**Background**

Small AI and rendering firms want to run four full-size graphics cards in an ordinary rack. They buy processor, memory, drives and cards themselves. They need a 4U GPU server barebone: the chassis with its boards, power and cooling, ready to be filled. It runs day and night at full load.

**Goals**

- Take four graphics cards, each 312 mm long, up to three slots (61 mm) thick and 450 W, plus at least one network card.
- Take one SP5 processor of up to 500 W, with a DDR5 module of 8 W on each of its 12 channels.
- Take at least ten 2.5-inch U.2 drives, up to 15 mm thick and 12 W each. They are swapped from the front while the server runs, without tools and with no more than 25 N at the fingers.
- Let a failed fan be changed from the front, running, without tools.
- Keep working at full load when one power supply fails, and let it be changed from the rear.
- Draw air at up to 35 °C from the front and blow it out at the rear, no more than 20 K warmer.
- Open for card and memory service without tools.

**Constraints**

- 19-inch rack, 4U: panel 482.6 mm wide, holes 465.1 mm apart, 450 mm between posts, 177.8 mm pitch.
- At most 920 mm deep over handles and latches.
- At most 30 kg as sold.
- Sliding shelf rails, supplied separately, carry the weight. The front must lock to them.
- Mains: 220 to 240 V through 16 A leads with C19 plugs.
- Radio emissions: CISPR 32, class A.
- 3,000 a year.
- The maker is a mid-sized rack equipment firm with sheet-metal, machining, plastics, finishing and electronics departments, and subcontractors for castings, extrusions, forgings, wire goods, rubber and catalogue parts.

The designer's answer:

**What the load asks for**

1. **Power.** Cards take 4 × 450 = 1,800 W and the processor 500 W. Five front fans take 200 W, three radiator fans 72 W, the pump 8 W, four retimers 48 W, and the processor's regulators lose 32 W. Twelve drives add 144 W and twelve memory modules 96 W. The sum is 2,900 W, or 242 A at 12 V.
2. **Air.** At a 20 K rise, 2,900 / (1.15 × 1,005 × 20) = 0.125 m³/s, so 125 l/s must pass, plus 4.3 l/s for each 100 W of network cards and supply losses.

**Dividing the front between drives and fans**

3. **Drives lie flat below, fans stand above.** Two rows of six drives fill the width at a pitch of 72.75 mm and end under a deck at 45 mm. Between this deck and a roof at 128 mm stand five 80 × 38 mm fans. A fan wall behind the drives is the usual alternative, but a failed fan could then be reached only by drawing the server out and opening it.
4. **Fan reserve.** Each fan moves 130 CFM (61 l/s) free. Five must deliver at least 25 l/s each, 41% of that, against the radiator and cards.
5. **Fan module.** Fan, grille and a swinging handle come out together after one captive thumbscrew. Shut, the handle's toes stand behind an edge of the deck. The plug mates blind in a floating socket.

**Seating a drive with 25 N**

6. **A forked lever.** A U.2 socket takes up to 59 N, too much for a plain pull tab. The lever's free end is 41 mm from its pin and its toe 15 mm, so the fingers give 59 / (1 + 41/15) = 16 N. Opened by 30 degrees, its heel pries the tray out 5.6 mm; the socket engages 4.5 mm.
7. **The backplane is held where it is pushed.** One screw above each socket ties it to a tab of the drive shelf.

**Finding width at the rear**

8. **Supplies stand on edge, one above the other.** Fourteen card brackets span 328 mm of the 435.6 mm inside, which leaves 108 mm. With supplies of 73.5 × 40 × 265 mm lying flat, their cage would be 76 mm wide and leave 32 mm, but the column of ports and the cage's outer foot need 40 mm. On edge the cage is 42.5 mm wide.
9. **Each supply gives 3,000 W**, so either one carries the 2,900 W. The other 100 W must cover network cards, the management controller and the losses of the smaller converters.
10. **A separate power board** stands on the left wall, ahead of the supplies. It joins them and feeds the main board, backplane and cards. Plugging the supplies into the main board would send all 242 A through a board that also carries the fast signals.
11. **Card spacing.** Graphics slots are 74.5 mm apart, which leaves 13.5 mm for air between three-slot cards. Two more slots take network cards. A crossbar ahead of the cards holds brackets for the far ends of the four graphics cards. Thumbscrews hold cards, brackets and crossbar; those on the brackets have thin heads, to pass under the card leads. Eight more, packed beside the server, join the brackets to the cards. As the crossbar passes over the memory, it lies on two seats and its four thumbscrews are reached from above: screwed through the side walls, it would need a screwdriver. Once they and the brackets' are out and the leads are freed from its clips and tie, it slides 15 mm forward, clear of the brackets, and lifts off.

**Getting 500 W out from between the memory rows**

12. **A liquid loop.** The memory sockets leave 105.7 mm for an air-cooled heat sink. A radiator of 100 mm height has a core 290 mm wide, 2.7 times as much. At 1.5 l/min the coolant takes up about 100 W/K, so it warms by 5 K.
13. **Cold plate.** Skived copper fins sit under a brazed copper cover. Its top is a drip tray with a leak-sensing cord. Once the crossbar above is off, six captive sprung screws let the buyer lift the plate to fit the processor.
14. **The price is warmer air for the cards:** 500 / (1.15 × 1,005 × 0.125) = 3.5 K.

**A shell that stays light and closes its seams**

15. **The base is one U of 1.2 mm galvanised steel** with five cross ribs in its floor. It weighs about 5.7 kg; 2 mm sheet would add 3.8 kg.
16. **Two lids of 1 mm steel** slide 8 mm on studs and are held by thumbscrews. Their skirts touch a dimple every 38 mm, half a wavelength at 3.9 GHz.
17. **The rear is open.** With every slot cover fitted, 791 holes of 5 × 5 mm give 198 cm². Cards put their own brackets in place of these covers, so the opening at full load depends on them.
18. **The ears** are 2 mm steel. A sprung latch in each hooks on the rail.

**How the pieces are made**

- Large sheets (base, lids, rear wall, deck, drive shelves): turret punch, a brushing pass, then press brake, with bend radii of one thickness on the sheet. Unbrushed, their edges would cut hands.
- Sheet pieces with few holes (crossbar and its seats, radiator bridge, supply cap, ear brackets): laser, then press brake.
- Small sheet pieces needed 12,000 times a year or more (dividers, tray pans, slot covers, grilles, fan handles, card brackets): dies.
- Tray bezels and catches, ear covers and tabs: moulded PC-ABS. Levers and rack latches: glass-filled nylon. All need draft.
- Heat sinks: skived aluminium 6063, with milled screw seats.
- Springs: coiled wire, stainless except at the cold plate; the earth leaf is stamped.
- Boards: laminated FR4, with thick copper where the supply current runs.
- Bought: fans, supplies, radiator with pump, hoses, sockets, cables and fasteners.

**Order of assembly**

1. Press standoffs and studs into the base.
2. Build shelves, dividers, deck, fan roof and backplane into one front cage. Slide it in from the front, drop it the last 3 mm, stake it and rivet it.
3. Fit the power board, supply cage, rear wall and rear rail.
4. Fit the main board with its heat sinks and backplate.
5. Fit the radiator bridge, then the cooling loop, already filled and tested on the bench.
6. Fit the crossbar's seats, crossbar, card brackets, slot covers, front rail and ears.
7. Slide in trays, fan modules and supplies. Close the front lid, then the rear one.

**Check against the brief**

- Four cards and a network card: met, with 312 mm free to the card brackets and two spare slots. A shorter card doesn't reach its bracket.
- Processor and memory: 12 sockets, met. Cooling at 500 W: to be tested. The cooler's hole pattern must be checked against the socket maker's drawing.
- Ten drives: met, twelve, with 15.6 mm of height for their 15 mm. Swapping them without tools: missed. Trays come out by hand, but a drive is fixed in its tray by four screws. Pegs on sprung tongues must snap into the drive's side holes instead, as the tray pan's stiff sides end 7 mm short of them; their hold against the socket's 59 N has to be tested. Finger force: 16 N worked out; friction and springs to be tested.
- Fan change from the front: met for the five front fans, missed for the three on the radiator, which are screwed on inside. The radiator must do without them, and baffles must lead the front five's air through it, which could otherwise slip past its sides. Whether that still cools 500 W with one front fan pulled, and leaves the supplies enough air, has to be tested. There are no back-flow flaps, so a pulled fan must be replaced at once; each fan cell still needs a flap. A pulled drive also leaves its bay open, which needs a blank.
- One supply failing: to be tested. Only 100 W is left for network cards and converter losses, and the graphics cards' surges come on top. If that isn't enough, stronger supplies must go in. Changing a supply from the rear: met, by latch and handle.
- Air rise of 20 K: to be tested with four cards fitted. If too little air passes, the rear needs more holes or the front stronger fans.
- Service without tools: met. Lids, cards, card brackets and the crossbar over the memory are all held by thumbscrews.
- Rack: met. Panel 482.6 mm, holes 465.1 mm apart, body 176 mm high of 177.8 mm, 448.6 mm at the widest point behind the ears, of 450 mm.
- Depth: met, 831 mm of 920 mm.
- Mass: estimated at 23 kg of 30 kg, to be weighed.
- Locking to the rails: latches provided; holding force to be tested.
- Mains: met; a supply giving its full 3,000 W at only 90% efficiency draws 15.2 A at 220 V, of 16 A.
- Emissions: to be tested.
- Running day and night: not shown. The life of fans and pump in warm air has to be worked out from their makers' data.
- Still open: the processor's fast lanes aren't routed on the main board. Until they are, cards, drives and memory can't work.
- The model still has the three radiator fans and the holes for the drives' screws, and it lacks the baffles, the flaps, the drive blanks and the sprung pegs.

design.py (build123d, millimetres) builds the pieces and their assembly, and ends with product, the parts list, where each made piece names the folder of its shop programs. Its other words: bodies: what moves as one, the first standing still; joins: how the copies of a body hold; joints: a tree, each at 0 in the pose drawn; stops: copies that meet at the end of a range; followers: pushed along until they touch; springs: their two ends; cables: drawn only; order: each copy with the way it comes from, and how far; show: about six seconds of the product at work; yearly: how many are made in a year; spec: the ratings, loads, sizes and flows of such a product; tools: tool points with their payload. Part 1 of 3:

FILE: design.py
"""4U four-GPU server barebone, liquid cooled. The chassis pieces share one datum: floor, centre line, front face."""
from math import cos, radians, sin, tan

from build123d import *


# Shell
WIDTH, HEIGHT, DEPTH = 438, 176, 793
BASE_T, SHEET, THIN = 1.2, 1.0, 0.8
OUT = WIDTH / 2
IN = OUT - BASE_T
BAND = IN - BASE_T  # inside of the top band, which steps in under the lids' skirts
WALL_FRONT, WALL_REAR, WALL_TOP = 3, 777, 174.5
STEP_Z, STEP_ANGLE = 145, 10
RAIL_TOP = HEIGHT - SHEET
RECESS_L, RECESS_W, RECESS_H, RECESS_SCREWS = 52, 8, 3, 28
SEAT = IN - RECESS_H
BRIDGE_SEAT, CROSSBAR_SEAT = (172, 50), (378, 134.5)
HANDLE_HOLES = [(y, 110) for y in (140, 324, 645, 753)]  # for the four carrying handles that are packed beside it
SMALL_HOLES = [(82, 110), (94, 88), (128, 88), (72, 36), (42, 36)]
RAIL_STUD = (130, 37)  # ties the server to the sliding shelf of its rail kit, which has the pull-out stop and is packed beside it
M3_CLEAR, RIVET_HOLE, CLINCH_HOLE, SINK_D = 3.4, 3.3, 4.2, 6.1
DECK_RIVET, ROOF_RIVET, REAR_RIVET = (66, 51.5), (66, 96), (750, 89)
EAR_RIVET, FRONT_RAIL_RIVETS, REAR_RAIL_RIVET = (19.5, 135.5), [(14.5, 166), (24.5, 166)], (781, 166)  # under the ears and skirts
WALL_RIVETS = [DECK_RIVET, ROOF_RIVET, EAR_RIVET, REAR_RIVET, *FRONT_RAIL_RIVETS, REAR_RAIL_RIVET]
CROSS_RIB = dict(w=12, r=3, h=4.5)
CROSS_RIBS = [(0, 480, 370), (0, 155, 370), (5, 320, 380), (5, 385, 380), (50, 608, 270)]  # x, y, length
TENON_W, TENON_HEAD, TENON_SINK = 3, (5.4, 0.65), 5.6  # the dividers' tenons are staked flush in countersunk holes
VENT, VENT_PITCH = (5, 5), 6.2

# Lids
SEAM, SKIRT_Z, PANEL_Z, LID_SLIDE = 291, 161, 130, 8
STUD_D, STUD_SHANK, STUD_Z, FRONT_STUDS, REAR_STUDS = 4, 2.5, 168, (67, 244), (345, 554, 750)
LID_DIMPLES, LID_DIMPLE = [(y, 163) for y in range(40, WALL_REAR, 38)], dict(d=2.4, h=0.2)  # they touch the skirts and close the seams to radio noise
LID_SCREWS, LID_SLOT_X = [(x, 167.5) for x in (-100, 100)], 8
PANEL_RECESS = dict(z=149.5, l=416, w=23, r=2, h=1)
LABEL_RECESS = dict(y=108, l=380, w=100, r=3, h=0.5)
FERRULE_HOLE = 5.5

# Drive cage and trays: 2.5-inch drive, 69.85 x 100.45 x 15, M3 at 14 and 90.6, 61.72 across
BAY_PITCH, ROW_PITCH, MOUTH, CAGE_REAR = 72.75, 18.5, WALL_FRONT, 124
BAY_X = [(i - 2.5) * BAY_PITCH for i in range(6)]
DIVIDER_X = [(i - 2) * BAY_PITCH for i in range(5)]
ROW_Z = [BASE_T + 0.1 + row * ROW_PITCH for row in range(2)]
SHELF_Z = [BASE_T + ROW_PITCH * (row + 1) - THIN for row in range(2)]
BAYS = [(x, z) for z in ROW_Z for x in BAY_X]
DIVIDER_T, CAGE_LAP, DIVIDER_TABS, TAB_L, TAB_SLOT = 1.2, 30, (20, 105), 10, (1.2, 10.4)
U2_X, PLANE_T, PLANE_TOP, PLANE_TAB, PLANE_SCREW_Z = [x + 4.8 for x in BAY_X], 2.0, 50, 24, -5.7
PLANE_SCREWS = [(x, z + PLANE_SCREW_Z) for z in SHELF_Z for x in U2_X]  # one over each socket, which takes up to 59 N
TRAY_W, TRAY_H, BEZEL_D, PAN_T, PAN_END = 71.2, 17.2, 16, 0.5, 118
DRIVE_END, DIMPLE_D, DIMPLE_H, DIMPLE_HOLE = 120, 4.6, 1.5, 3.5  # the dimples hide the heads of ISO 7046 M3 screws
U2_AT = [(x, z + PAN_T + DIMPLE_H + 3.5) for z in ROW_Z for x in U2_X]  # SFF-8639
DRIVE_HOLES = [(s * 61.72 / 2, DRIVE_END - y) for s in (-1, 1) for y in (14, 90.6)]
LEVER_PIN, CATCH_PIN, PIN_D = (21.5, 6.3), (-21, 9), 2.5
LEVER_Z, LEVER_H, LEVER_T, SPRING_Z = 1.7, 13.9, 4.4, 12
TOE_X, TOE_Y, TOE_T, TAIL = TRAY_W / 2 + DIVIDER_T, 5.9, 4, 3.6
HEEL_Y, HEEL_SEAT = 1.7, MOUTH + 1  # the gap between them lets the spring swing the lever out to a finger while the drive is still plugged
TOE_SLOT_Y, TOE_SLOT_Z = (TOE_Y - 0.1, 13), (LEVER_Z - 0.5, LEVER_Z + TOE_T + 0.8)
BEZEL_WALL, BEZEL_FLOOR, BEZEL_STRIP, BEZEL_FACE, FORK_SLOT = 1.2, 1.4, 28.3, 2, TOE_T + 0.9
BEZEL_POSTS = (7.6, 4.4)
BEZEL_SCREWS = [(x, 9.7) for x in (-31, LEVER_PIN[0] - TAIL - BEZEL_POSTS[1] / 2)]
LEVER_OPEN, EJECT, CATCH_OPEN = 30, 5.8, 14.2  # opening the lever pries the tray out by more than the socket's engagement
LEVER_SPRING = dict(wire=0.5, r=1.7, turns=4.5, pitch=0.6, leg=8)
CATCH_SPRING = dict(wire=0.8, r=1.9, turns=3.5, pitch=0.9, leg=8)
EARTH_T, EARTH_R, EARTH_W, EARTH_X = 0.3, 1.2, 6, -34.4
DRAFT, SHUT_OFF = 0.6, 3.5  # the second where the halves of a mould meet along the pull

# Fan cage and modules: 80 mm fan, holes on a square of 71.5
DECK_Z, DECK_REAR, ROOF_Z, ROOF_REAR = 45, 120, 128, 78
CELL_PITCH, FAN_Z, FAN_T, FAN_HOLES = 87.2, 86.5, 38, {80: 71.5, 92: 82.5}
CELL_X = [(i - 2) * CELL_PITCH for i in range(5)]
CELL_WALL_X, CELL_TABS = [(i - 1.5) * CELL_PITCH for i in range(4)], (32, 62)
STRIP_Z = SHELF_Z[1] + THIN + 0.1
STRIP_HOLES = [(x + 4.2 * i, STRIP_Z + 1.9) for x in BAY_X for i in range(-1, 8)]
DRIVE_LAMPS = [STRIP_HOLES[9 * bay + row] for row in range(2) for bay in range(6)]  # one for each drive, behind the strip's first two holes
GRILLE_W, GRILLE_HOLE, GRILLE_PITCH = 82.6, 3.8, 5.3
GUIDE_AT, GUIDE = (22, 10), dict(l=44, w=30, r=3, h=1.7)  # a pad on each side centres the module in its cell
HANDLE_W, HANDLE_Y, HANDLE_PIVOT, HANDLE_OPEN, KNOB_Z = GRILLE_W + 2.2, -5, (7, -31.5), 67.3, 35
SOCKET_Z, SOCKET_W, SOCKET_H = 32, 14, 9
ROOF_RIB = dict(x=24, y=40, l=14, w=42, r=3, h=0.8)

# Rack ears: 19-inch panel, holes 465.1 apart
EAR_OUT, EAR_FRONT, EAR_BACK, EAR_Z, EAR_T, EAR_WALL = 482.6 / 2, -15, 9, 88, 2, 1.8
EAR_IN = OUT + 0.3
EAR_X = (EAR_IN + EAR_OUT) / 2
RACK_HOLES = [(465.1 / 2, z) for z in (110.2, 138.8)]  # they take the pegs of the rails, and the latches hold the server in
EAR_STUDS, EAR_SCREWS = [(19.5, z) for z in (48.5, 81, 96, 124)], [(EAR_X + 1, 99.5), (EAR_X + 1, 168)]
TAB_Z, TAB_PEGS, PEG_D, PEG_HEAD = 117, (-6, 6), 1.8, (3.2, 0.9)
LATCH_X, LATCH_Y, LATCH_Z = (OUT + EAR_T + 0.3, 238.8), (-17.8, -4), (44, 86)
LATCH_PIVOT, LATCH_NOTCH, LATCH_OPEN = (-9.4, 78), (60, 72), 15.3
LATCH_STOPS = [(-14.55, z) for z in (51, 63)]  # one for the latch, one for the fixed leg of its spring
LATCH_SPRING = dict(wire=1.2, r=3.05, turns=3.5, pitch=1.3, leg=17)
PANEL_BOARD_Y, PANEL_BOARD_Z, PCB = EAR_BACK + EAR_T - 12, (103, 164), 1.6
PANEL_POSTS = [(-227.6, 144), (-230.5, 118.5)]
BUTTONS = [(-234, z) for z in (159, 149, 139)]
LAMPS = [(x, z) for z in (131, 125.5) for x in (-233.5, -227.5)]
USB_AT = (-EAR_X, 108.5)
WIRE_WAY, GROMMET_HOLE = (6.5, 156.5), 6

# Main board: PCIe x16 slots, four 74.5 apart and two 20.32 apart, DDR5 sockets, SP5 socket
BOARD_X, BOARD_Y, BOARD_Z, BOARD_T = (-96, 213), (213, 763), 14, 2.4
BOARD_TOP = BOARD_Z + BOARD_T
BOARD_WINDOWS = [((163, 198), (541, 589)), ((108, 141), (664, 703))]
BOARD_SCREWS = [(-88, 748), (24, 748), (100, 748), (176, 748), (-71, 630), (4, 630), (78, 630), (175, 630), (-76, 531),
                (59, 527), (196, 527), (-85, 420), (203, 420), (-85, 222), (60, 222), (203, 222)]
SLOT_PITCH, GPU_PITCH, SLOT_Y = 20.32, 74.5, 683
GPU_X = [-61 + i * GPU_PITCH for i in range(4)]
SLOT_X = GPU_X + [208 - SLOT_PITCH, 208]
CPU, CPU_TOP, SOCKET, BACKPLATE_T = (85, 345), BOARD_TOP + 8, (93, 120), 2.5
SOCKET_SCREWS = [(x, y) for x in (-42, 42) for y in (-30, 30)]  # from the backplate, through the board, into the socket's frame
BOARD_SCREWS += [(CPU[0] + a * x, CPU[1] + b * y) for x, y in ((75, 85), (104, 0), (0, 69)) for a in (-1, 1)[not x:] for b in (-1, 1)[not y:]]  # round the memory
PLATE_WINDOW = (22, 36)  # in the backplate, for the core's capacitors
CARD_KEY, DIMM_KEY = 30, 2.55  # from the middle of the socket: behind PCIe pin 11, behind DDR5 pin 75
DIMM_X = [CPU[0] + s * (56 + 7.6 * i) for s in (-1, 1) for i in range(6)]
CHIP_H, PAD_T, SPACER_H = 2, 1, 3
SINK_BASE, FIN_T, FIN_PITCH, FIN_H, SINK_FINS, BAR_FINS = 3, 0.8, 2.4, 9, 79, 63  # 15 high in all, to pass under the cards
RETIMERS = [(x, 556) for x in (-20, 24, 76, 120)]
SINK_X, SINK_Y, SINK_NOTCH = (-43, 146), (537, 574), (-13, 543.5)
SINK_SCREWS = [(-39, 569), (50, 542), (47, 569), (141, 542)]
BARS, BAR_L, BAR_W, BAR_BASE, BAR_SCREW_X = [(94, 243), (94, 442)], 172, 10, 5, (-81, 0, 81)
BAR_SCREWS = [(x + dx, y) for x, y in BARS for dx in BAR_SCREW_X]
REGULATORS, REGULATOR_L = [(x + s * BAR_SCREW_X[-1] / 2, y) for x, y in BARS for s in (-1, 1)], 68

# Rear wall: PCIe bracket 120 x 18.42, its flange 108.3 over the board, its face 89 behind the middle of the slot, its screw in line with its edge and 5.08 behind its face
REAR_Y, LEDGE_Z, VENT_Y = SLOT_Y + 89, BOARD_TOP + 108.3, DEPTH - 2 * SHEET
COVER_X = [x - 7.1 - i * SLOT_PITCH for x in GPU_X for i in (2, 1, 0)] + [x - 7.1 for x in SLOT_X[4:]]
COVER_W, COVER_L, COVER_LOOP = 18.42, 120, dict(z=9, l=17, w=3, h=2)
COVER_SCREW, COVER_FLANGE, COVER_NOTCH = (COVER_W / 2, 5.08), (2.54 - COVER_W / 2, 21.59 - COVER_W / 2), 4.42
VENT_Z = [LEDGE_Z - 57 + VENT_PITCH * i for i in range(-7, 8)]
WALL_VENT_X = [-128.2, -122, 168] + [x + 9.8 + s * VENT_PITCH / 2 for x in GPU_X[:3] for s in (-1, 1)]  # beside the brackets
LEDGE_RIVETS = [(x, LEDGE_Z + 7) for x in (-135, 25, 170)]

# Supplies: CRPS 73.5 x 40 x 265, on edge. Mains stays inside them; their cases earth the cage, and their return is screwed to the base
PSU_W, PSU_H, PSU_L, PSU_X, PSU_FACE, PSU_PITCH = 40, 73.5, 265, -184, 790, 75
FLOOR_RIB, RIB_Y = dict(l=210, w=20, r=3, h=2.5), 640  # the lower supply slides on it
PSU_Z = [BASE_T + FLOOR_RIB["h"] + 0.25 + i * PSU_PITCH for i in range(2)]
PSU_HALF, PSU_CAGE_Y, PSU_CAGE_TOP = PSU_W / 2 + 0.25, (534, VENT_Y), 165.5
LANCE_Y, LANCE_W, LANCE_L = (570, 665, 765), 40, 6
PSU_SHELF_Z, LANCE_Z = (z + PSU_H + 0.75 for z in PSU_Z)
CAP_RIVETS, FOOT_RIVETS, FOOT = [(617, 158.5), (715, 158.5)], (560, 730), 7
FLOOR_RIVETS = [(PSU_X + s * (PSU_HALF + FOOT), y) for s in (-1, 1) for y in FOOT_RIVETS] + [(x, REAR_Y - 10) for x in (-135, 25, 170)]
CARD_X, CARD_L, KEY_Y = -10.6, 11, PSU_FACE - PSU_L - 0.7
CAP_VENTS = [(x, y + dy) for y in (584, 748) for x in (-8, 0, 8) for dy in (-4, 4)]
PDB_X, PDB_Y, PDB_Z, PDB_STEP = -OUT + 16, (300, 523), (5, 153), (420, 120)
PDB_POSTS = [(310, 20), (310, 110), (460, 20), (498, 140), (498, 78)]
IO_X, IO_Y, IO_Z = PSU_X + PSU_HALF + 12, (712, REAR_Y - 0.5), (14, 118)
IO_POSTS, IO_PORTS = [(720, 24), (720, 108), (742, 66)], (34, 66, 98)

# Cooling loop
BRIDGE_Y, BRIDGE_Z = (139, 199), 60
RAD_X, RAD_Y, RAD_H, RAD_TANK = (-145, 183), (137, 175), 100, 19
RAD_Z = BRIDGE_Z + RAD_H / 2
RAD_FANS = [16 + i * 96 for i in (-1, 0, 1)]
RAD_POSTS = [(x + a * FAN_HOLES[92] / 2, RAD_Z + b * FAN_HOLES[92] / 2) for x in RAD_FANS for a in (-1, 1) for b in (-1, 1)]
RAD_FEET = [(x, y) for x in (RAD_X[0] - 12, RAD_X[1] + 12) for y in (151, 171)]
RAD_PORTS = [(173, RAD_Z + 35), (173, RAD_Z - 35)]
PLATE, PLATE_FINS = (92, 118, 4), dict(fin=0.3, pitch=0.8, height=4, count=70, length=50)
JACKET, CHAMBER, GUTTER, PORT_SEAT = (90, 70, 13), (80, 56.6, 3.5), (84, 64, 3), 5
PLATE_PORTS, PLATE_SCREWS = [(x, 20) for x in (-32.5, 32.5)], [(x, y) for y in (-52, 52) for x in (-36, 0, 36)]  # SP5 takes six screws
PIPE_D, PIPE_BORE, BEAD, ELBOW_R, ELBOW_RISE, ELBOW_RUN = 8, 6, (9, 1.5), 16, 28, 28
BARB_SOCKET, BARB_COLLAR, BARB_L = 4, 2, 14
HOSE_D, CRIMP_D = 11, 10.4  # the crimp squeezes the hose's wall by a fifth
SOCKET_TOP, PLATE_SPRING_L, CLIP_Z = BOARD_TOP + 5.5, 13, 0.8
PLATE_THREAD, CLIP_POCKET = 3.2, (10, 2.5)  # each screw's clip rises into a pocket, so that the screw leaves its nut while the plate lies still
CROSSBAR_Y, CROSSBAR_Z, CROSSBAR_LIP = (340, 410), 144, (309, 169)
SEAT_LEDGE, CROSSBAR_SCREWS = 18, [(s * (SEAT - 10), CROSSBAR_SEAT[0] + t * RECESS_SCREWS / 2) for s in (-1, 1) for t in (-1, 1)]
CLIPS, TIE_X = [((-44, 371), 0), ((102, 371), 0), ((-158, 397), 90)], 34.5
CARD_END, BRACKET_X, BRACKET_W = REAR_Y - 312, [x - 16 for x in GPU_X], 24  # brackets for the far ends of PCIe cards 312 long
BRACKET_HOLES = [(0, CROSSBAR_Y[1] - 8)]
BRACKET_SCREWS = [(x + dx, y) for x in BRACKET_X for dx, y in BRACKET_HOLES]

# Where the harnesses plug in, each in its board's own coordinates
MAIN_POWER, MAIN_SIGNAL, MAIN_PANEL, MAIN_PORTS, MAIN_LEAK = [(-80, 300), (-80, 350)], (-30, 440), (-62, 395), (-62, 438), (-6, 446)
MAIN_FANS = [(-68 + 15 * (i % 3), 238 + 13 * (i // 3)) for i in range(9)]  # five front fans, three on the radiator, pump
MAIN_DATA = [(x, 223) for x in (-45, -15, 20, 100, 135, 170)]
MAIN_LINKS = [(170, 612), (198, 612), (109, 728), (136, 728)]
PDB_MAIN, PDB_PLANE, PDB_SIGNAL, PDB_GPU = [(330, 30), (330, 73)], (335, 107), (395, 100), [(436, 86 + 19 * i) for i in range(4)]
PLANE_POWER, PLANE_DATA = (-201, 43), [(x + 5, 44) for x in (-140, -75, -20, 75, 110, 175)]
SIDEBAND = 1  # the lane cable that also carries the backplane's management bus
CONTROL_PLUG, PORT_PLUG = (-225.7, 155.6), (724, 66)
JACK_Y, JACK_PEGS, FEED_PEGS = IO_Y[1] - 15.3, (7.62, 11.43), (3.18, 38.84)  # locating pegs of the RJ45 jacks and the 12-pole feeds
GPU_PLUGS = [(x, CROSSBAR_Y[1] - 6) for x in (-52, -29, 21, 48)]  # parked on the crossbar

ADD, CUT = Mode.ADD, Mode.SUBTRACT
X, Y, Z = Vector(1, 0, 0), Vector(0, 1, 0), Vector(0, 0, 1)
BOTH = (-1, 1)


def plane(axis, at):
    """The drawing plane across an axis: x shows (y, z), y shows (x, z), z shows (x, y)."""
    return {"x": Plane.YZ.offset(at), "y": Plane.XZ.offset(-at), "z": Plane.XY.offset(at)}[axis]


def about(middle, size):
    return middle - size / 2, middle + size / 2


def square(pitch):
    return [(a * pitch / 2, b * pitch / 2) for a in BOTH for b in BOTH]


def on(point, normal):
    return Plane(point, z_dir=normal).location


def slab(x, y, z, mode=ADD):
    """A box between limits; a single number stands for minus to plus."""
    limits = [sorted(v) if isinstance(v, tuple) else (-v, v) for v in (x, y, z)]
    with Locations(tuple((a + b) / 2 for a, b in limits)):
        return Box(*[b - a for a, b in limits], mode=mode)


def prism(axis, points, span, mode=ADD, taper=0):
    """An outline extruded along an axis, from the first limit to the second."""
    with BuildSketch(plane(axis, span[0])) as outline:
        with BuildLine():
            Polyline(*points, close=True)
        make_face()
    draw(outline, axis, span, mode, taper)


def draw(sketch, axis, span, mode=ADD, taper=0):
    way = {"x": X, "y": Y, "z": Z}[axis] * (span[1] - span[0])
    faces = [f if f.normal_at().dot(way) > 0 else -f for f in sketch.sketch.faces()]
    extrude(faces, amount=way.length, taper=taper, mode=mode)


def rods(axis, points, d, span, mode=ADD, taper=0):
    with BuildSketch(plane(axis, span[0])) as section:
        with Locations(*points):
            Circle(d / 2)
    draw(section, axis, span, mode, taper)


def holes(axis, points, d, span):
    rods(axis, points, d, span, CUT)


def blocks(axis, points, size, span, mode=ADD, taper=0, r=0, turn=0):
    with BuildSketch(plane(axis, span[0])) as section:
        with Locations(*points):
            RectangleRounded(*size, r, rotation=turn) if r else Rectangle(*size, rotation=turn)
    draw(section, axis, span, mode, taper)


def windows(axis, points, size, span, **shape):
    blocks(axis, points, size, span, CUT, **shape)


def fold(axis, points, span, t=SHEET, radius=None):
    """Sheet bent at a radius of one thickness, if no other is given; the points follow one face, with the metal on their left."""
    path, radius = [Vector(p) for p in points], radius or t
    left = [Z.cross(b - a).normalized() for a, b in zip(path, path[1:])]
    far = [p + (a + b) * t / (1 + a.dot(b)) for p, a, b in zip(path, left[:1] + left, left + left[-1:])]
    with BuildSketch(plane(axis, span[0])) as section:
        with BuildLine():
            Polyline(*path, *far[::-1], close=True)
        make_face()
        for a, b, *corners in zip(left, left[1:], path[1:], far[1:]):
            for corner, r in zip(corners, (radius + t, radius) if a.cross(b).Z > 0 else (radius, radius + t)):
                fillet(section.vertices().sort_by_distance(corner)[0], r)
    draw(section, axis, span)


def channel(half, top, foot, span, t=SHEET):
    """A web with a flange bent down at each side."""
    fold("y", [(half, foot), (half, top), (-half, top), (-half, foot)], span, t)


def emboss(face, l, w, r, h, t=SHEET):
    """A flat-topped form with walls at 45 degrees, rising from a face of the sheet."""
    for sink, mode in ((0, ADD), (t, CUT)):
        with BuildSketch(face.offset(-sink)) as foot:
            RectangleRounded(l + 2 * h, w + 2 * h, r + h)
        extrude(foot.sketch, amount=h, taper=45, mode=mode)


def dimples(axis, points, back, way, t, d, h):
    """Round embosses, pushed in from the back of a sheet."""
    for foot, mode in ((back + way * t, ADD), (back, CUT)):
        rods(axis, points, d + 2 * h, (foot, foot + way * h), mode, 45)


def countersinks(places, hole=RIVET_HOLE, d=SINK_D, cone=120):
    with Locations(*places):
        CounterSinkHole(hole / 2, d / 2, depth=2.1, counter_sink_angle=cone)


def tenons(places, root, face, t, staked):
    """Lugs on a divider's edge, which pass a sheet and are spread flush with its far face."""
    half, (head, deep), way = TENON_W / 2, TENON_HEAD, 1 if face > root else -1
    side = [(half, face - way * deep), (head / 2, face)] if staked else [(half, face + way * deep * (head - TENON_W) / (2 * TENON_W))]
    for y in places:
        prism("x", [(y - half, root), (y + half, root), *[(y + a, z) for a, z in side], *[(y - a, z) for a, z in side[::-1]]], about(0, t))


def tenon_holes(xs, ys, face):
    return [(x, y, face) for x in xs for y in ys]


def collars(axis, points, face, way, t=SHEET):
    """Extruded holes, tapped M3."""
    rods(axis, points, 3 + t, (face, face + way))
    holes(axis, points, 3, (face - way * t, face + way))


def turned(*profile):
    with BuildPart() as part:
        with BuildSketch(Plane.XZ):
            with BuildLine():
                Polyline(*profile, close=True)
            make_face()
        revolve(axis=Axis.Z)
    return part.part

def handed(part, side):
    return part if side > 0 else part.mirror(Plane.YZ)

def make_base():
    step = STEP_Z + BASE_T / tan(radians(STEP_ANGLE))
    wall = [(OUT, 0), (OUT, STEP_Z), (IN, step), (IN, WALL_TOP)]
    with BuildPart() as base:
        fold("y", [(-x, z) for x, z in wall[::-1]] + wall, (WALL_FRONT, DEPTH - 2 * SHEET), BASE_T)
        slab(OUT, (WALL_REAR, DEPTH), (0, STEP_Z - 2), CUT)
        for studs, way in ((FRONT_STUDS, -1), (REAR_STUDS, 1)):  # L-slots under the skirts
            for y in studs:
                slab(OUT, (y - way * (STUD_D / 2 + 0.5), y + way * (LID_SLIDE + STUD_D / 2)), about(STUD_Z, STUD_D + 0.6), CUT)
                slab(OUT, (y + way * (LID_SLIDE - 3), y + way * (LID_SLIDE + STUD_D / 2)), (STUD_Z, HEIGHT), CUT)
        for s in BOTH:
            for y, z in (BRIDGE_SEAT, CROSSBAR_SEAT):
                emboss(Plane((s * IN, y, z), Y, -s * X), RECESS_L, RECESS_W, 3, RECESS_H, BASE_T)
            dimples("x", LID_DIMPLES, s * BAND, s, BASE_T, **LID_DIMPLE)
            countersinks([on((s * (OUT if z < STEP_Z else IN), y, z), s * X) for y, z in WALL_RIVETS])
        holes("x", [(y + s * RECESS_SCREWS / 2, z) for y, z in (BRIDGE_SEAT, CROSSBAR_SEAT) for s in BOTH], M3_CLEAR, (-OUT, OUT))
        holes("x", HANDLE_HOLES, 6.5, (-OUT, OUT))
        holes("x", SMALL_HOLES + EAR_STUDS, 3, (-OUT, OUT))
        holes("x", [RAIL_STUD], 4, (-OUT, OUT))
        holes("x", PDB_POSTS, CLINCH_HOLE, (-OUT, -IN))
        slab((-OUT, -BAND), (0, WIRE_WAY[0] + GROMMET_HOLE / 2), about(WIRE_WAY[1], GROMMET_HOLE), CUT)  # the panel's harness is laid in from the front
        slab((BAND - 1.2, OUT), TOE_SLOT_Y, (0, ROW_Z[0] + TOE_SLOT_Z[1]), CUT)  # the last trays' levers hook into the wall
        slab((IN, OUT), TOE_SLOT_Y, tuple(ROW_Z[1] + z for z in TOE_SLOT_Z), CUT)
        slab((BAND - 1.2, OUT), (0, HEEL_SEAT), (0, ROW_Z[1] + TOE_SLOT_Z[1]), CUT)
        holes("z", BOARD_SCREWS, CLINCH_HOLE, (0, BASE_T))
        emboss(Plane((PSU_X, RIB_Y, BASE_T), Y, Z), **FLOOR_RIB, t=BASE_T)
        for x, y, length in CROSS_RIBS:
            emboss(Plane((x, y, BASE_T), X, Z), length, **CROSS_RIB, t=BASE_T)
        countersinks([on(at, -Z) for at in tenon_holes(DIVIDER_X, DIVIDER_TABS, 0)], d=TENON_SINK)
        countersinks([on((x, y, 0), -Z) for x, y in FLOOR_RIVETS])
    return base.part


def make_front_lid():
    ramp = SEAM - SHEET / tan(radians(STEP_ANGLE))
    with BuildPart() as lid:
        channel(OUT, HEIGHT, SKIRT_Z, (EAR_BACK + 3, SEAM - 1))
        fold("x", [(ramp - 5, HEIGHT), (0, HEIGHT), (0, PANEL_Z)], (-BAND + 1, BAND - 1))
        slab(BAND - 3.5, (ramp - 2, SEAM), (RAIL_TOP, HEIGHT), CUT)
        fold("x", [(SEAM + 10, RAIL_TOP), (SEAM, RAIL_TOP), (ramp, HEIGHT), (ramp - 5, HEIGHT)], (-BAND + 5.5, BAND - 5.5))  # a lip under the rear lid
        recess = dict(PANEL_RECESS)  # its upper edge passes below the thumbscrews
        emboss(Plane((0, SHEET, recess.pop("z")), X, Y), **recess)
        label = dict(LABEL_RECESS)
        emboss(Plane((0, label.pop("y"), RAIL_TOP), X, -Z), **label)
        holes("x", [(y, STUD_Z) for y in FRONT_STUDS], STUD_SHANK, (-OUT, OUT))
        holes("y", LID_SCREWS, FERRULE_HOLE, (0, SHEET))
        windows("y", [(x + s * LID_SLOT_X, z) for x, z in LID_SCREWS for s in BOTH], (2, 6), (0, SHEET))
    return lid.part


def make_rear_lid():
    with BuildPart() as lid:
        channel(OUT, HEIGHT, SKIRT_Z, (SEAM + 1, DEPTH - 3))
        fold("x", [(DEPTH, SKIRT_Z), (DEPTH, HEIGHT), (SEAM + 1, HEIGHT)], (-BAND + 1, BAND - 1))
        holes("x", [(y, STUD_Z) for y in REAR_STUDS], STUD_SHANK, (-OUT, OUT))
        holes("y", LID_SCREWS, FERRULE_HOLE, (DEPTH - SHEET, DEPTH))
    return lid.part


def make_front_rail():
    with BuildPart() as rail:
        channel(BAND, RAIL_TOP, 159.5, (9.5, 29.5))
        fold("x", [(29.5, RAIL_TOP), (SHEET, RAIL_TOP), (SHEET, 162.3)], (-BAND + 3, BAND - 3))
        holes("x", FRONT_RAIL_RIVETS, RIVET_HOLE, (-OUT, OUT))
        holes("y", LID_SCREWS, CLINCH_HOLE, (0, 2 * SHEET))
    return rail.part


def make_drive_divider(staked=True):
    with BuildPart() as divider:
        slab(DIVIDER_T / 2, (HEEL_SEAT, CAGE_REAR), (BASE_T, DECK_Z - SHEET))
        tenons(DIVIDER_TABS, BASE_T, 0, DIVIDER_T, staked)
        tenons(DIVIDER_TABS, DECK_Z - SHEET, DECK_Z, DIVIDER_T, staked)
        for z in SHELF_Z:
            slab(SHEET, (MOUTH, CAGE_LAP), (z - 0.1, z + THIN + 0.1), CUT)
        for row in ROW_Z:
            slab(SHEET, TOE_SLOT_Y, tuple(row + z for z in TOE_SLOT_Z), CUT)
    return divider.part


def make_drive_shelf():
    with BuildPart() as shelf:
        slab(IN - 0.2, (MOUTH, CAGE_REAR - 3), (0, THIN))
        for x in U2_X:
            fold("x", [(CAGE_REAR, PLANE_SCREW_Z - 3.2), (CAGE_REAR, THIN), (CAGE_LAP, THIN)], about(x, PLANE_TAB), THIN)
        collars("y", [(x, PLANE_SCREW_Z) for x in U2_X], CAGE_REAR - THIN, -1, THIN)
        for x in DIVIDER_X:
            slab(about(x, DIVIDER_T + 0.2), (CAGE_LAP, CAGE_REAR), THIN, CUT)
    return shelf.part


def make_fan_deck():
    under, toe = DECK_Z - SHEET, (HANDLE_PIVOT[0] - 2.4, HANDLE_PIVOT[0] + 13)
    with BuildPart() as deck:
        fold("x", [(DECK_REAR, DECK_Z), (0, DECK_Z), (0, STRIP_Z)], (-IN + 0.2, IN - 0.2))
        for s in BOTH:
            slab((s * (IN - 3), s * IN), about(DECK_RIVET[0], 24), (under, DECK_Z), CUT)
            slab((s * (IN - 3), s * IN), toe, (under, DECK_Z), CUT)
        fold("y", [(-IN, DECK_Z + 13), (-IN, under), (IN, under), (IN, DECK_Z + 13)], about(DECK_RIVET[0], 20))
        holes("x", [DECK_RIVET], RIVET_HOLE, (-OUT, OUT))
        windows("y", STRIP_HOLES, (2.6, 1.6), (-1, 2))
        countersinks([on(at, Z) for at in tenon_holes(DIVIDER_X, DIVIDER_TABS, DECK_Z)], d=TENON_SINK)
        countersinks([on(at, -Z) for at in tenon_holes(CELL_WALL_X, CELL_TABS, under)], d=TENON_SINK)
        for x in CELL_WALL_X:  # the handles' toes hook in here
            slab(about(x, 6.4), toe, (under, DECK_Z), CUT)
    return deck.part


def make_fan_divider(staked=True):
    with BuildPart() as divider:
        slab(THIN / 2, (WALL_FRONT, ROOF_REAR - 4), (DECK_Z, ROOF_Z))
        tenons(CELL_TABS, DECK_Z, DECK_Z - SHEET, THIN, staked)
        tenons(CELL_TABS, ROOF_Z, ROOF_Z + SHEET, THIN, staked)
    return divider.part


def make_fan_roof():
    top, rib = ROOF_Z + SHEET, dict(ROOF_RIB)
    rib_x, rib_y = rib.pop("x"), rib.pop("y")
    with BuildPart() as roof:
        fold("x", [(SHEET, PANEL_Z + 6.5), (SHEET, ROOF_Z), (ROOF_REAR - 3, ROOF_Z)], (-IN + 3, IN - 3))  # its front flange carries both cages
        fold("y", [(-IN, EAR_RIVET[1] + 5.5), (-IN, ROOF_Z), (IN, ROOF_Z), (IN, EAR_RIVET[1] + 5.5)], about(EAR_RIVET[0], 14))
        channel(IN, top, ROOF_RIVET[1] - 7, (ROOF_RIVET[0] - 12, ROOF_REAR - 3))
        for x in CELL_X:
            fold("x", [(ROOF_REAR, FAN_Z + SOCKET_Z - 9), (ROOF_REAR, top), (rib_y, top)], about(x, 26))
            for s in BOTH:  # the two arms of each U-shaped rib
                emboss(Plane((x + s * rib_x, rib_y, top), X, Z), **rib)
        holes("z", [(x + p.position.X, rib_y + 10 + p.position.Y) for x in CELL_X for p in [Pos(), *PolarLocations(5.5, 6)]], 3, (ROOF_Z - 1, top + 1))
        windows("y", [(x, FAN_Z + SOCKET_Z) for x in CELL_X], (SOCKET_W, SOCKET_H), (ROOF_REAR - SHEET, ROOF_REAR))
        countersinks([on(at, Z) for at in tenon_holes(CELL_WALL_X, CELL_TABS, top)], d=TENON_SINK)
        holes("x", [ROOF_RIVET, EAR_RIVET], RIVET_HOLE, (-OUT, OUT))
    return roof.part


def make_fan_grille():
    half, tall = GRILLE_W / 2, (ROOF_Z - DECK_Z) / 2 - 0.2
    solid = [(x, z, 7.5) for x, z in square(FAN_HOLES[80])] + [(0, KNOB_Z, 6.8), (0, -32, 6)]
    grid = [((i - 6.5) * GRILLE_PITCH, (j - 6.5) * GRILLE_PITCH) for i in range(14) for j in range(14)]
    with BuildPart() as grille:
        fold("z", [(-half, FAN_T + 4), (-half, 0), (half, 0), (half, FAN_T + 4)], (-tall, tall))
        slab(half - 3.5, (0, SHEET), (0, tall + 2))  # this lip stops on the cage's roof
        for s in BOTH:
            emboss(Plane((s * half, *GUIDE_AT), Z, s * X), **GUIDE)
        windows("y", [(x, z) for x, z in grid if all((x - a) ** 2 + (z - b) ** 2 > r * r for a, b, r in solid)], (GRILLE_HOLE, GRILLE_HOLE), (-1, 2))
        holes("y", square(FAN_HOLES[80]), 5.1, (0, SHEET))
        holes("y", [(0, KNOB_Z)], CLINCH_HOLE, (0, SHEET))
        holes("x", [HANDLE_PIVOT], 3, (-half, half))
    return grille.part


def make_fan_handle():
    """An arch that swings forward as a pull; shut, its toes stand behind the deck's edge."""
    half, face, (y, z) = HANDLE_W / 2, (HANDLE_Y, HANDLE_Y + SHEET), HANDLE_PIVOT
    toe, foot, top = DECK_Z - 1.4 - FAN_Z, -28.5, 41
    cheek = [(HANDLE_Y + 3, foot), (y - 4, z - 3), (y - 2, z - 8), (y - 2, toe), (y + 2, toe), (y + 4.5, z), (y + 2, z + 5), (2, z + 11), (2, KNOB_Z), (HANDLE_Y + 3, KNOB_Z)]
    with BuildPart() as handle:
        fold("z", [(-half, HANDLE_Y + 3), (-half, HANDLE_Y), (half, HANDLE_Y), (half, HANDLE_Y + 3)], (foot, KNOB_Z))
        blocks("y", [(0, top - 12)], (HANDLE_W - 4, 24), face, r=5.5)
        for s in BOTH:
            prism("x", cheek, (s * half, s * (half - SHEET)))
        windows("y", [(0, -10)], (HANDLE_W - 12, 80), face, r=3)
        windows("y", [(x, KNOB_Z + 1) for x in (-24.5, -19.3, -14.1, 11, 16.2, 21.4, 26.6)], (3.2, 3.2), face)
        holes("y", [(-35, KNOB_Z + 1)], 3.5, face)
        holes("y", [(0, KNOB_Z)], FERRULE_HOLE, face)
        holes("x", [HANDLE_PIVOT], 4.2, (-half, half))
    return handle.part


def make_tray_pan():
    half, front, (rear_hole, front_hole) = TRAY_W / 2, (BEZEL_D, BEZEL_D + PAN_T), (y for _, y in DRIVE_HOLES[:2])
    with BuildPart() as pan:
        fold("y", [(-half, 11), (-half, 0), (half, 0), (half, 11)], (front_hole + 7, rear_hole - 7), PAN_T)
        fold("x", [(BEZEL_D, TRAY_H - 0.4), (BEZEL_D, 0), (PAN_END, 0)], (-half + 2.4, half - 2.4), PAN_T)
        for y in (front_hole, rear_hole):
            slab(half - 0.45, about(y, 11), (0, PAN_T))
        windows("y", [(-25 + 5.5 * i, z) for i in range(11) for z in (6, 11.5) if i not in (7, 8)], (4.2, 4.2), front)
        holes("y", BEZEL_SCREWS, 2.4, front)
        dimples("z", DRIVE_HOLES, 0, 1, PAN_T, DIMPLE_D, DIMPLE_H)
        holes("z", DRIVE_HOLES, DIMPLE_HOLE, (0, PAN_T + DIMPLE_H))
        windows("z", [(0, 68)], (44, 64), (0, PAN_T), r=4)
    return pan.part


def make_earth_spring():
    """It earths the pan on the cage, and keeps the tray over to the side on which its lever hooks in."""
    (x, z), back = BEZEL_SCREWS[0], BEZEL_D + PAN_T
    with BuildPart() as spring:
        fold("z", [(EARTH_X - 0.1, 5.2), (EARTH_X - 1.15, 8), (EARTH_X, back), (x + 3, back)], about(z, EARTH_W), EARTH_T, EARTH_R)
        holes("y", [(x, z)], 2.4, (back, back + EARTH_T))
    return spring.part


def bezel_openings(mode):
    """The pocket for lever and catch, and the slot that the lever's fork goes in through"""
    half = TRAY_W / 2
    blocks("y", [((BEZEL_STRIP - half + BEZEL_WALL) / 2, TRAY_H / 2)], (BEZEL_STRIP + half - BEZEL_WALL, TRAY_H - 2 * BEZEL_FLOOR), (0, BEZEL_D), mode, DRAFT)
    blocks("y", [((half + BEZEL_STRIP + 1) / 2, BEZEL_FLOOR + FORK_SLOT / 2)], (half - BEZEL_STRIP + 3, FORK_SLOT), (0, MOUTH), mode, DRAFT)


def bezel_hollow():
    """The room behind the strip, and the rest of the fork's slot, widen to the rear; the side that is open to the pocket leans"""
    half, edge, floor = TRAY_W / 2, BEZEL_STRIP - 0.1, BEZEL_FLOOR - 0.15
    lean = (BEZEL_D - BEZEL_FACE) * tan(radians(SHUT_OFF))
    with BuildPart() as hollow:
        blocks("y", [(0, TRAY_H / 2)], (TRAY_W - 2 * BEZEL_WALL, TRAY_H - 2 * floor), (BEZEL_D, BEZEL_FACE), taper=DRAFT)
        blocks("y", [(half, BEZEL_FLOOR + FORK_SLOT / 2)], (half, FORK_SLOT + 2 * (BEZEL_FLOOR - floor)), (BEZEL_D, MOUTH), taper=DRAFT)
        prism("z", [(edge, BEZEL_FACE), (half + 1, BEZEL_FACE), (half + 1, BEZEL_D), (edge - lean, BEZEL_D)], (0, TRAY_H), Mode.INTERSECT)
    add(hollow.part, mode=CUT)


def earth_window():
    windows("y", [(EARTH_X - 1, BEZEL_SCREWS[0][1])], (3.8, EARTH_W + 2), (BEZEL_D, 4.4), taper=SHUT_OFF)


def reach(spring):
    return spring["r"] + spring["wire"] / 2


def make_tray_bezel():
    half, seats = TRAY_W / 2, (CATCH_PIN[1] + reach(CATCH_SPRING), LEVER_PIN[1] + reach(LEVER_SPRING))
    outline = [(-half + 0.6, 0), (half - 0.6, 0), (half, 0.6), (half, TRAY_H), (-half, TRAY_H), (-half, 0.6)]
    with BuildPart() as bezel:
        prism("y", outline, (MOUTH, BEZEL_D), taper=DRAFT)
        prism("y", outline[:3] + [(half, TRAY_H + 1), (-half, TRAY_H + 1)] + outline[5:], (0, MOUTH))  # the lip stops on the shelf above
        bezel_hollow()
        bezel_openings(CUT)
        for (x, z), y, w in zip(BEZEL_SCREWS, seats, BEZEL_POSTS):  # posts for the screws and the springs' fixed legs
            blocks("y", [(x, TRAY_H / 2)], (w, TRAY_H - BEZEL_FLOOR), (BEZEL_D, y), taper=DRAFT)
        earth_window()
        holes("y", BEZEL_SCREWS, 1.7, (BEZEL_D - 5.1, BEZEL_D))
        holes("z", [LEVER_PIN, CATCH_PIN], PIN_D, (0, TRAY_H + 1))
    return bezel.part


def make_tray_lever():
    """Its fork straddles the cage's front edge: the toe draws the drive in and locks it, the heel pries it out. Open, its tail lies on the bezel's post."""
    (x, y), hook, top, turn = LEVER_PIN, CATCH_PIN[0], LEVER_Z + LEVER_H, radians(LEVER_OPEN)
    plan = [(hook + 1.3, 0), (x + 3.5, 0), (x + 5.8, 3), (x + 5.8, LEVER_T), (hook + 0.9, LEVER_T), (hook - 0.1, 3.2), (hook - 0.1, 2.1), (hook + 1.3, 2.1)]
    root = TRAY_W / 2 - 0.4
    heel = [(x + 3, 1.6), (root + 0.2, 0), (TOE_X - 0.7, HEEL_Y), (root - 0.5, HEEL_Y)]
    toe = [(root, TOE_Y), (TOE_X, TOE_Y), (TOE_X - 0.1, TOE_Y + 1.8), (root, TOE_Y + 2.2)]
    tail = [(x - TAIL * cos(turn) + run * sin(turn), y + TAIL * sin(turn) + run * cos(turn)) for run in (7, 0)]
    with BuildPart() as lever:
        prism("z", plan, (LEVER_Z, top), taper=DRAFT)
        rods("z", [LEVER_PIN], 2 * TAIL - 0.8, (LEVER_Z, SPRING_Z - 0.5), taper=DRAFT)
        prism("z", [*heel, *toe, (tail[0][0] + 3, tail[0][1]), *tail, (x - TAIL, 1.6)], (LEVER_Z, LEVER_Z + TOE_T))
        holes("z", [LEVER_PIN], PIN_D + 0.2, (LEVER_Z, top))
        lattice = [(-15 + 5.6 * i + 2.8 * (j == 1), 5.5 + 3.1 * j) for j in range(3) for i in range(6)]
        windows("y", lattice, (2.8, 2.8), (0, LEVER_T), turn=45, taper=DRAFT)
    return lever.part


def make_tray_catch():
    """A push button on a bell crank: its hook covers the lever's tip, and its tail rests on the pan."""
    top, seat = LEVER_Z + LEVER_H, -reach(CATCH_SPRING)
    plan = [(-11.5, -9), (0, -9), (1, -7.6), (1, -7), (-0.7, -7), (-0.7, -3.8), (2.6, -1.5), (2.6, 1.5), (5, 7), (3, 7), (1, 2.6), (-2.6, 2.4),
            (-2.6, seat), (-9, seat), (-9, seat - 1.9), (-2.7, seat - 1.9), (-2.7, -6.6), (-11.5, -6.6)]
    with BuildPart() as catch:
        prism("z", plan, (LEVER_Z, top), taper=DRAFT)
        windows("z", [(1.5, seat + 5)], (10, 10), (top, SPRING_Z - 0.5), taper=DRAFT)
        holes("z", [(0, 0)], PIN_D + 0.2, (LEVER_Z, top))
        windows("y", [(-6.5, TRAY_H / 2)], (6.5, 9), (-CATCH_PIN[1], -CATCH_PIN[1] + 1))
    return catch.part


def make_torsion_spring(wire, r, turns, pitch, leg):
    rise = turns * pitch
    with BuildPart() as spring:
        rods("z", [(0, 0)], 2 * r + wire + 0.02, (-wire / 2 - 0.01, rise + wire / 2 + 0.01))
        holes("z", [(0, 0)], 2 * r - wire - 0.02, (-wire, rise + wire))
        rods("x", [(-r, 0), (r, rise)], wire, (-leg, 0))
    return spring.part

def make_ear_bracket(side):
    leg, flange = (OUT, OUT + EAR_T), (EAR_BACK, EAR_BACK + EAR_T)
    with BuildPart() as bracket:
        fold("z", [(OUT, 26), (OUT, EAR_BACK), (EAR_OUT, EAR_BACK)], (EAR_Z, STEP_Z - 3), EAR_T)
        slab((OUT + 2 * EAR_T, EAR_OUT), flange, (EAR_Z, HEIGHT))
        slab(leg, (EAR_BACK + 2 * EAR_T, 26), (LATCH_Z[0], EAR_Z))
        slab(leg, (LATCH_Y[0] - 1, 26), (LATCH_Z[0], LATCH_Z[1] - 1))
        holes("x", EAR_STUDS, M3_CLEAR, leg)
        holes("x", [LATCH_PIVOT], CLINCH_HOLE, leg)
        holes("x", LATCH_STOPS, STUD_SHANK, leg)
        holes("y", RACK_HOLES, 7, flange)
        countersinks([on((x, flange[1], z), Y) for x, z in EAR_SCREWS], M3_CLEAR, 6.1, 90)
        if side < 0:
            holes("y", [(-x, z) for x, z in PANEL_POSTS], CLINCH_HOLE, flange)
    return handed(bracket.part, side)


def wire_notch():
    windows("y", [(EAR_IN, WIRE_WAY[1])], (6, 6), (EAR_BACK, WIRE_WAY[0] - 5), taper=3)


def make_ear_cover(side):
    face = EAR_FRONT + EAR_WALL
    with BuildPart() as cover:
        for inset, r, mode in ((0, 2.4, ADD), (EAR_WALL, 1.2, CUT)):
            sections = ((EAR_BACK, 0, 0, 0), (EAR_FRONT + 5 + inset / 2, 0.3, 5.5, 0.3), (EAR_FRONT + inset, 0.38, 7 - inset / 3, 5 - inset / 2))
            for y, draft, rise, drop in sections:
                low, high = EAR_Z + inset + rise, HEIGHT - inset - drop
                with BuildSketch(plane("y", y)):
                    with Locations((EAR_X, (low + high) / 2)):
                        RectangleRounded(EAR_OUT - EAR_IN - 2 * (inset + draft), high - low, r)
            loft(ruled=True, mode=mode)
        fillet(cover.faces().filter_by(Plane.XZ).sort_by(Axis.Y)[1].edges(), EAR_WALL / 2)  # inside
        rods("y", EAR_SCREWS, 6.2, (EAR_FRONT + 4, EAR_BACK), taper=DRAFT)
        rods("y", EAR_SCREWS, 6.2, (face - 0.5, EAR_FRONT + 4))
        rods("y", EAR_SCREWS, 2.5, (EAR_BACK, face + 4), CUT, DRAFT)
        holes("y", [(EAR_X + x, TAB_Z) for x in TAB_PEGS], PEG_D + 0.2, (EAR_FRONT, face))
        if side < 0:
            holes("y", [(-x, z) for x, z in BUTTONS], 4.2, (EAR_FRONT, face))
            holes("y", [(-x, z) for x, z in LAMPS], 3.6, (EAR_FRONT, face))
            windows("y", [(-USB_AT[0], USB_AT[1])], (13.8, 6.4), (EAR_FRONT, face))
            wire_notch()
    return handed(cover.part, side)


def make_ear_tab(staked=True):
    """Its pegs are heat-staked inside the cover."""
    (head, high), pegs = PEG_HEAD, [(x, 0) for x in TAB_PEGS]
    d, proud = (head, high) if staked else (PEG_D, high * (head / PEG_D) ** 2)
    with BuildPart() as tab:
        blocks("y", [(0, 0)], (20.5, 2.8), (0, -4), taper=3)
        rods("y", pegs, PEG_D, (0, EAR_WALL))
        rods("y", pegs, d, (EAR_WALL, EAR_WALL + proud), taper=DRAFT)
    return tab.part


def make_rack_latch(side):
    """Pulled forward, it drops its hook from the rail's pin and then draws the server out."""
    (inner, outer), wall, dent, throat = LATCH_X, 1.7, 4, (14, 69)
    y, depth = sum(LATCH_Y) / 2, LATCH_Y[1] - LATCH_Y[0]
    hook = [(LATCH_Y[1] - 1, 61), (24, 61), (24, 66), (17, 74), (14, 74), throat, (LATCH_Y[1] - 1, 72)]
    hub_front, hub_foot, hub_top = LATCH_Y[0] + wall + 2.5, LATCH_NOTCH[1] - 1, LATCH_Z[1] - wall - 2.5
    hub = [(hub_front, hub_foot), (LATCH_Y[1], hub_foot), (LATCH_Y[1], hub_top), (hub_front, hub_top)]
    with BuildPart() as hollow:
        blocks("x", [(y, sum(LATCH_Z) / 2)], (depth - 2 * wall, LATCH_Z[1] - LATCH_Z[0] - 2 * wall), (inner, outer - wall), taper=DRAFT)
        prism("x", hub, (outer - wall, inner + 6.5), CUT, DRAFT)
        windows("x", [(y, sum(LATCH_NOTCH) / 2)], (depth, LATCH_NOTCH[1] - LATCH_NOTCH[0] + 2 * wall), (outer - wall, outer - dent - wall), taper=DRAFT)
        fillet(hollow.edges().filter_by_position(Axis.X, inner + 1, outer), wall / 2)
    with BuildPart() as latch:
        blocks("x", [(y, sum(LATCH_Z) / 2)], (depth, LATCH_Z[1] - LATCH_Z[0]), LATCH_X, taper=DRAFT, r=2)
        prism("x", hook, (inner, inner + 3))
        windows("x", [(y, sum(LATCH_NOTCH) / 2)], (depth + 2, LATCH_NOTCH[1] - LATCH_NOTCH[0]), (outer, outer - dent), taper=5)
        fillet(latch.edges().filter_by_position(Axis.X, *about(outer - dent, 0.1)).filter_by(Axis.Y), wall / 2)
        root = latch.edges().filter_by_position(Axis.X, inner + 1, inner + 3.1).filter_by_position(Axis.Y, *about(LATCH_Y[1], 0.2))
        fillet([*root, latch.edges().sort_by_distance((inner + 1, *throat))[0]], wall / 2)
        add(hollow.part, mode=CUT)
        rods("x", [LATCH_PIVOT], CLINCH_HOLE + 0.6, (inner, outer), CUT, DRAFT)
    return handed(latch.part, side)


def make_rear_wall():
    back, notch = REAR_Y + SHEET, about(PSU_X, 2 * (PSU_HALF + SHEET) + 0.4)
    z, l, w, h = COVER_LOOP.values()
    with BuildPart() as wall:
        fold("x", [(REAR_Y - 17, BASE_T), (back, BASE_T), (back, LEDGE_Z - SHEET), (VENT_Y, LEDGE_Z - SHEET), (VENT_Y, LEDGE_Z + 13)], (-IN + 3, IN - 3))
        fold("z", [(IN, REAR_RIVET[0] - 7), (IN, back), (-IN, back), (-IN, REAR_RIVET[0] - 7)], (6, 104))
        slab(notch, (REAR_Y, VENT_Y), (PSU_Z[0] - 0.25, HEIGHT), CUT)
        windows("y", [(x, VENT_Z[7]) for x in COVER_X], (12, 92), (REAR_Y, back))
        windows("y", [(x, z) for x in WALL_VENT_X for z in VENT_Z], VENT, (REAR_Y, back))
        windows("y", [(IO_X + PCB + 8, z) for z in IO_PORTS], (17, 17), (REAR_Y, back))
        for x in COVER_X:  # a loop for each bracket's tip
            loop = [(x - l / 2, 0), (x - l / 2 + h, -h), (x + l / 2 - h, -h), (x + l / 2, 0)]
            prism("z", [(a, REAR_Y + b) for a, b in loop], about(z, w))
            prism("z", [(a, back + b) for a, b in loop], about(z, w), CUT)
        collars("z", [(x + COVER_SCREW[0], REAR_Y + COVER_SCREW[1]) for x in COVER_X], LEDGE_Z - SHEET, -1)
        holes("x", [REAR_RIVET], RIVET_HOLE, (-OUT, OUT))
        holes("y", LEDGE_RIVETS, RIVET_HOLE, (VENT_Y - SHEET, VENT_Y))
        holes("z", FLOOR_RIVETS[4:], RIVET_HOLE, (0, 3))
    return wall.part


def make_rear_rail():
    back = VENT_Y + SHEET
    with BuildPart() as rail:
        fold("x", [(back, LEDGE_Z), (back, RAIL_TOP), (back - 8, RAIL_TOP)], (-BAND + 3, BAND - 3))
        fold("z", [(BAND, REAR_Y + 2), (BAND, back), (-BAND, back), (-BAND, REAR_Y + 2)], (LEDGE_Z + 2, RAIL_TOP - 3))
        slab(about(PSU_X, 2 * PSU_HALF), (VENT_Y, back), (LEDGE_Z, LANCE_Z + 1.5), CUT)
        windows("y", [(-152 + VENT_PITCH * i, 140.2 + VENT_PITCH * j) for i in range(59) for j in range(4)], VENT, (VENT_Y - 1, back + 1))
        holes("y", LEDGE_RIVETS, RIVET_HOLE, (VENT_Y, back))
        holes("y", LID_SCREWS, CLINCH_HOLE, (VENT_Y, back))
        holes("x", [REAR_RAIL_RIVET], RIVET_HOLE, (-OUT, OUT))
    return rail.part


def make_slot_cover():
    half, face, (left, right), (x, y) = COVER_W / 2, (-THIN, 0), COVER_FLANGE, COVER_SCREW
    edge = [(half, -4), (half, -COVER_L + 12), (5.1, -COVER_L + 8), (5.1, -COVER_L)]
    with BuildPart() as cover:
        fold("x", [(11.43, THIN), (-THIN, THIN), (-THIN, -4)], (left, half), THIN)
        slab((left, right), (2 * THIN, 11.43), (0, THIN))
        prism("y", edge + [(-a, z) for a, z in edge[::-1]], face)
        windows("y", [(s * VENT_PITCH / 2, z - LEDGE_Z) for s in BOTH for z in VENT_Z], VENT, (-1, 1))
        holes("z", [COVER_SCREW], COVER_NOTCH, (0, THIN))
        slab((x, right), about(y, COVER_NOTCH), (0, THIN), CUT)
    return cover.part


def make_supply_wall(side):
    """Slots take the shelf; lanced tabs guide the upper supply, and the last one seats its latch."""
    face = (PSU_HALF, PSU_HALF + SHEET)
    with BuildPart() as wall:
        fold("y", [(PSU_HALF, PSU_CAGE_TOP - 2), (PSU_HALF, BASE_T), (PSU_HALF + FOOT + 5, BASE_T)], (PSU_CAGE_Y[0], REAR_Y - 22))
        slab(face, PSU_CAGE_Y, (BASE_T + 2.5, PSU_CAGE_TOP - 2))
        for y in LANCE_Y:
            slab(face, about(y, LANCE_W), (LANCE_Z, LANCE_Z + LANCE_L), CUT)
            slab((sum(face) / 2 - LANCE_L, sum(face) / 2), about(y, LANCE_W), about(LANCE_Z, SHEET))
            windows("x", [(y, PSU_SHELF_Z)], TAB_SLOT[::-1], face)
        holes("x", CAP_RIVETS, RIVET_HOLE, face)
        holes("z", [(PSU_HALF + FOOT, y) for y in FOOT_RIVETS], RIVET_HOLE, (0, 3))
        if side > 0:
            holes("x", IO_POSTS, CLINCH_HOLE, face)
            for z in PSU_Z:  # the card edge of a supply that is upside down meets this key
                fold("z", [(PSU_HALF, PSU_CAGE_Y[0] + 5), (PSU_HALF, KEY_Y), (-CARD_X - 4, KEY_Y)], about(z + PSU_H / 2, 20))
    return handed(wall.part, side)


def make_supply_shelf():
    seat = LANCE_Y[-1] - LANCE_W / 2
    with BuildPart() as shelf:
        slab(PSU_HALF, PSU_CAGE_Y, SHEET / 2)
        for y in LANCE_Y:
            slab(PSU_HALF + SHEET, about(y, TAB_L), SHEET / 2)
        slab((PSU_HALF - 5, PSU_HALF), (seat - 10, seat), SHEET, CUT)  # the lower supply's latch
    return shelf.part


def make_supply_cap():
    with BuildPart() as cap:
        channel(PSU_HALF + 2 * SHEET, PSU_CAGE_TOP, PSU_CAGE_TOP - 13, (PSU_CAGE_Y[0], VENT_Y - 9))
        holes("x", CAP_RIVETS, RIVET_HOLE, (-PSU_W, PSU_W))
        windows("z", CAP_VENTS, (5, 2), (PSU_CAGE_TOP - SHEET, PSU_CAGE_TOP))
    return cap.part


def seat_screws(seat):
    return [(seat[0] + s * RECESS_SCREWS / 2, seat[1]) for s in BOTH]
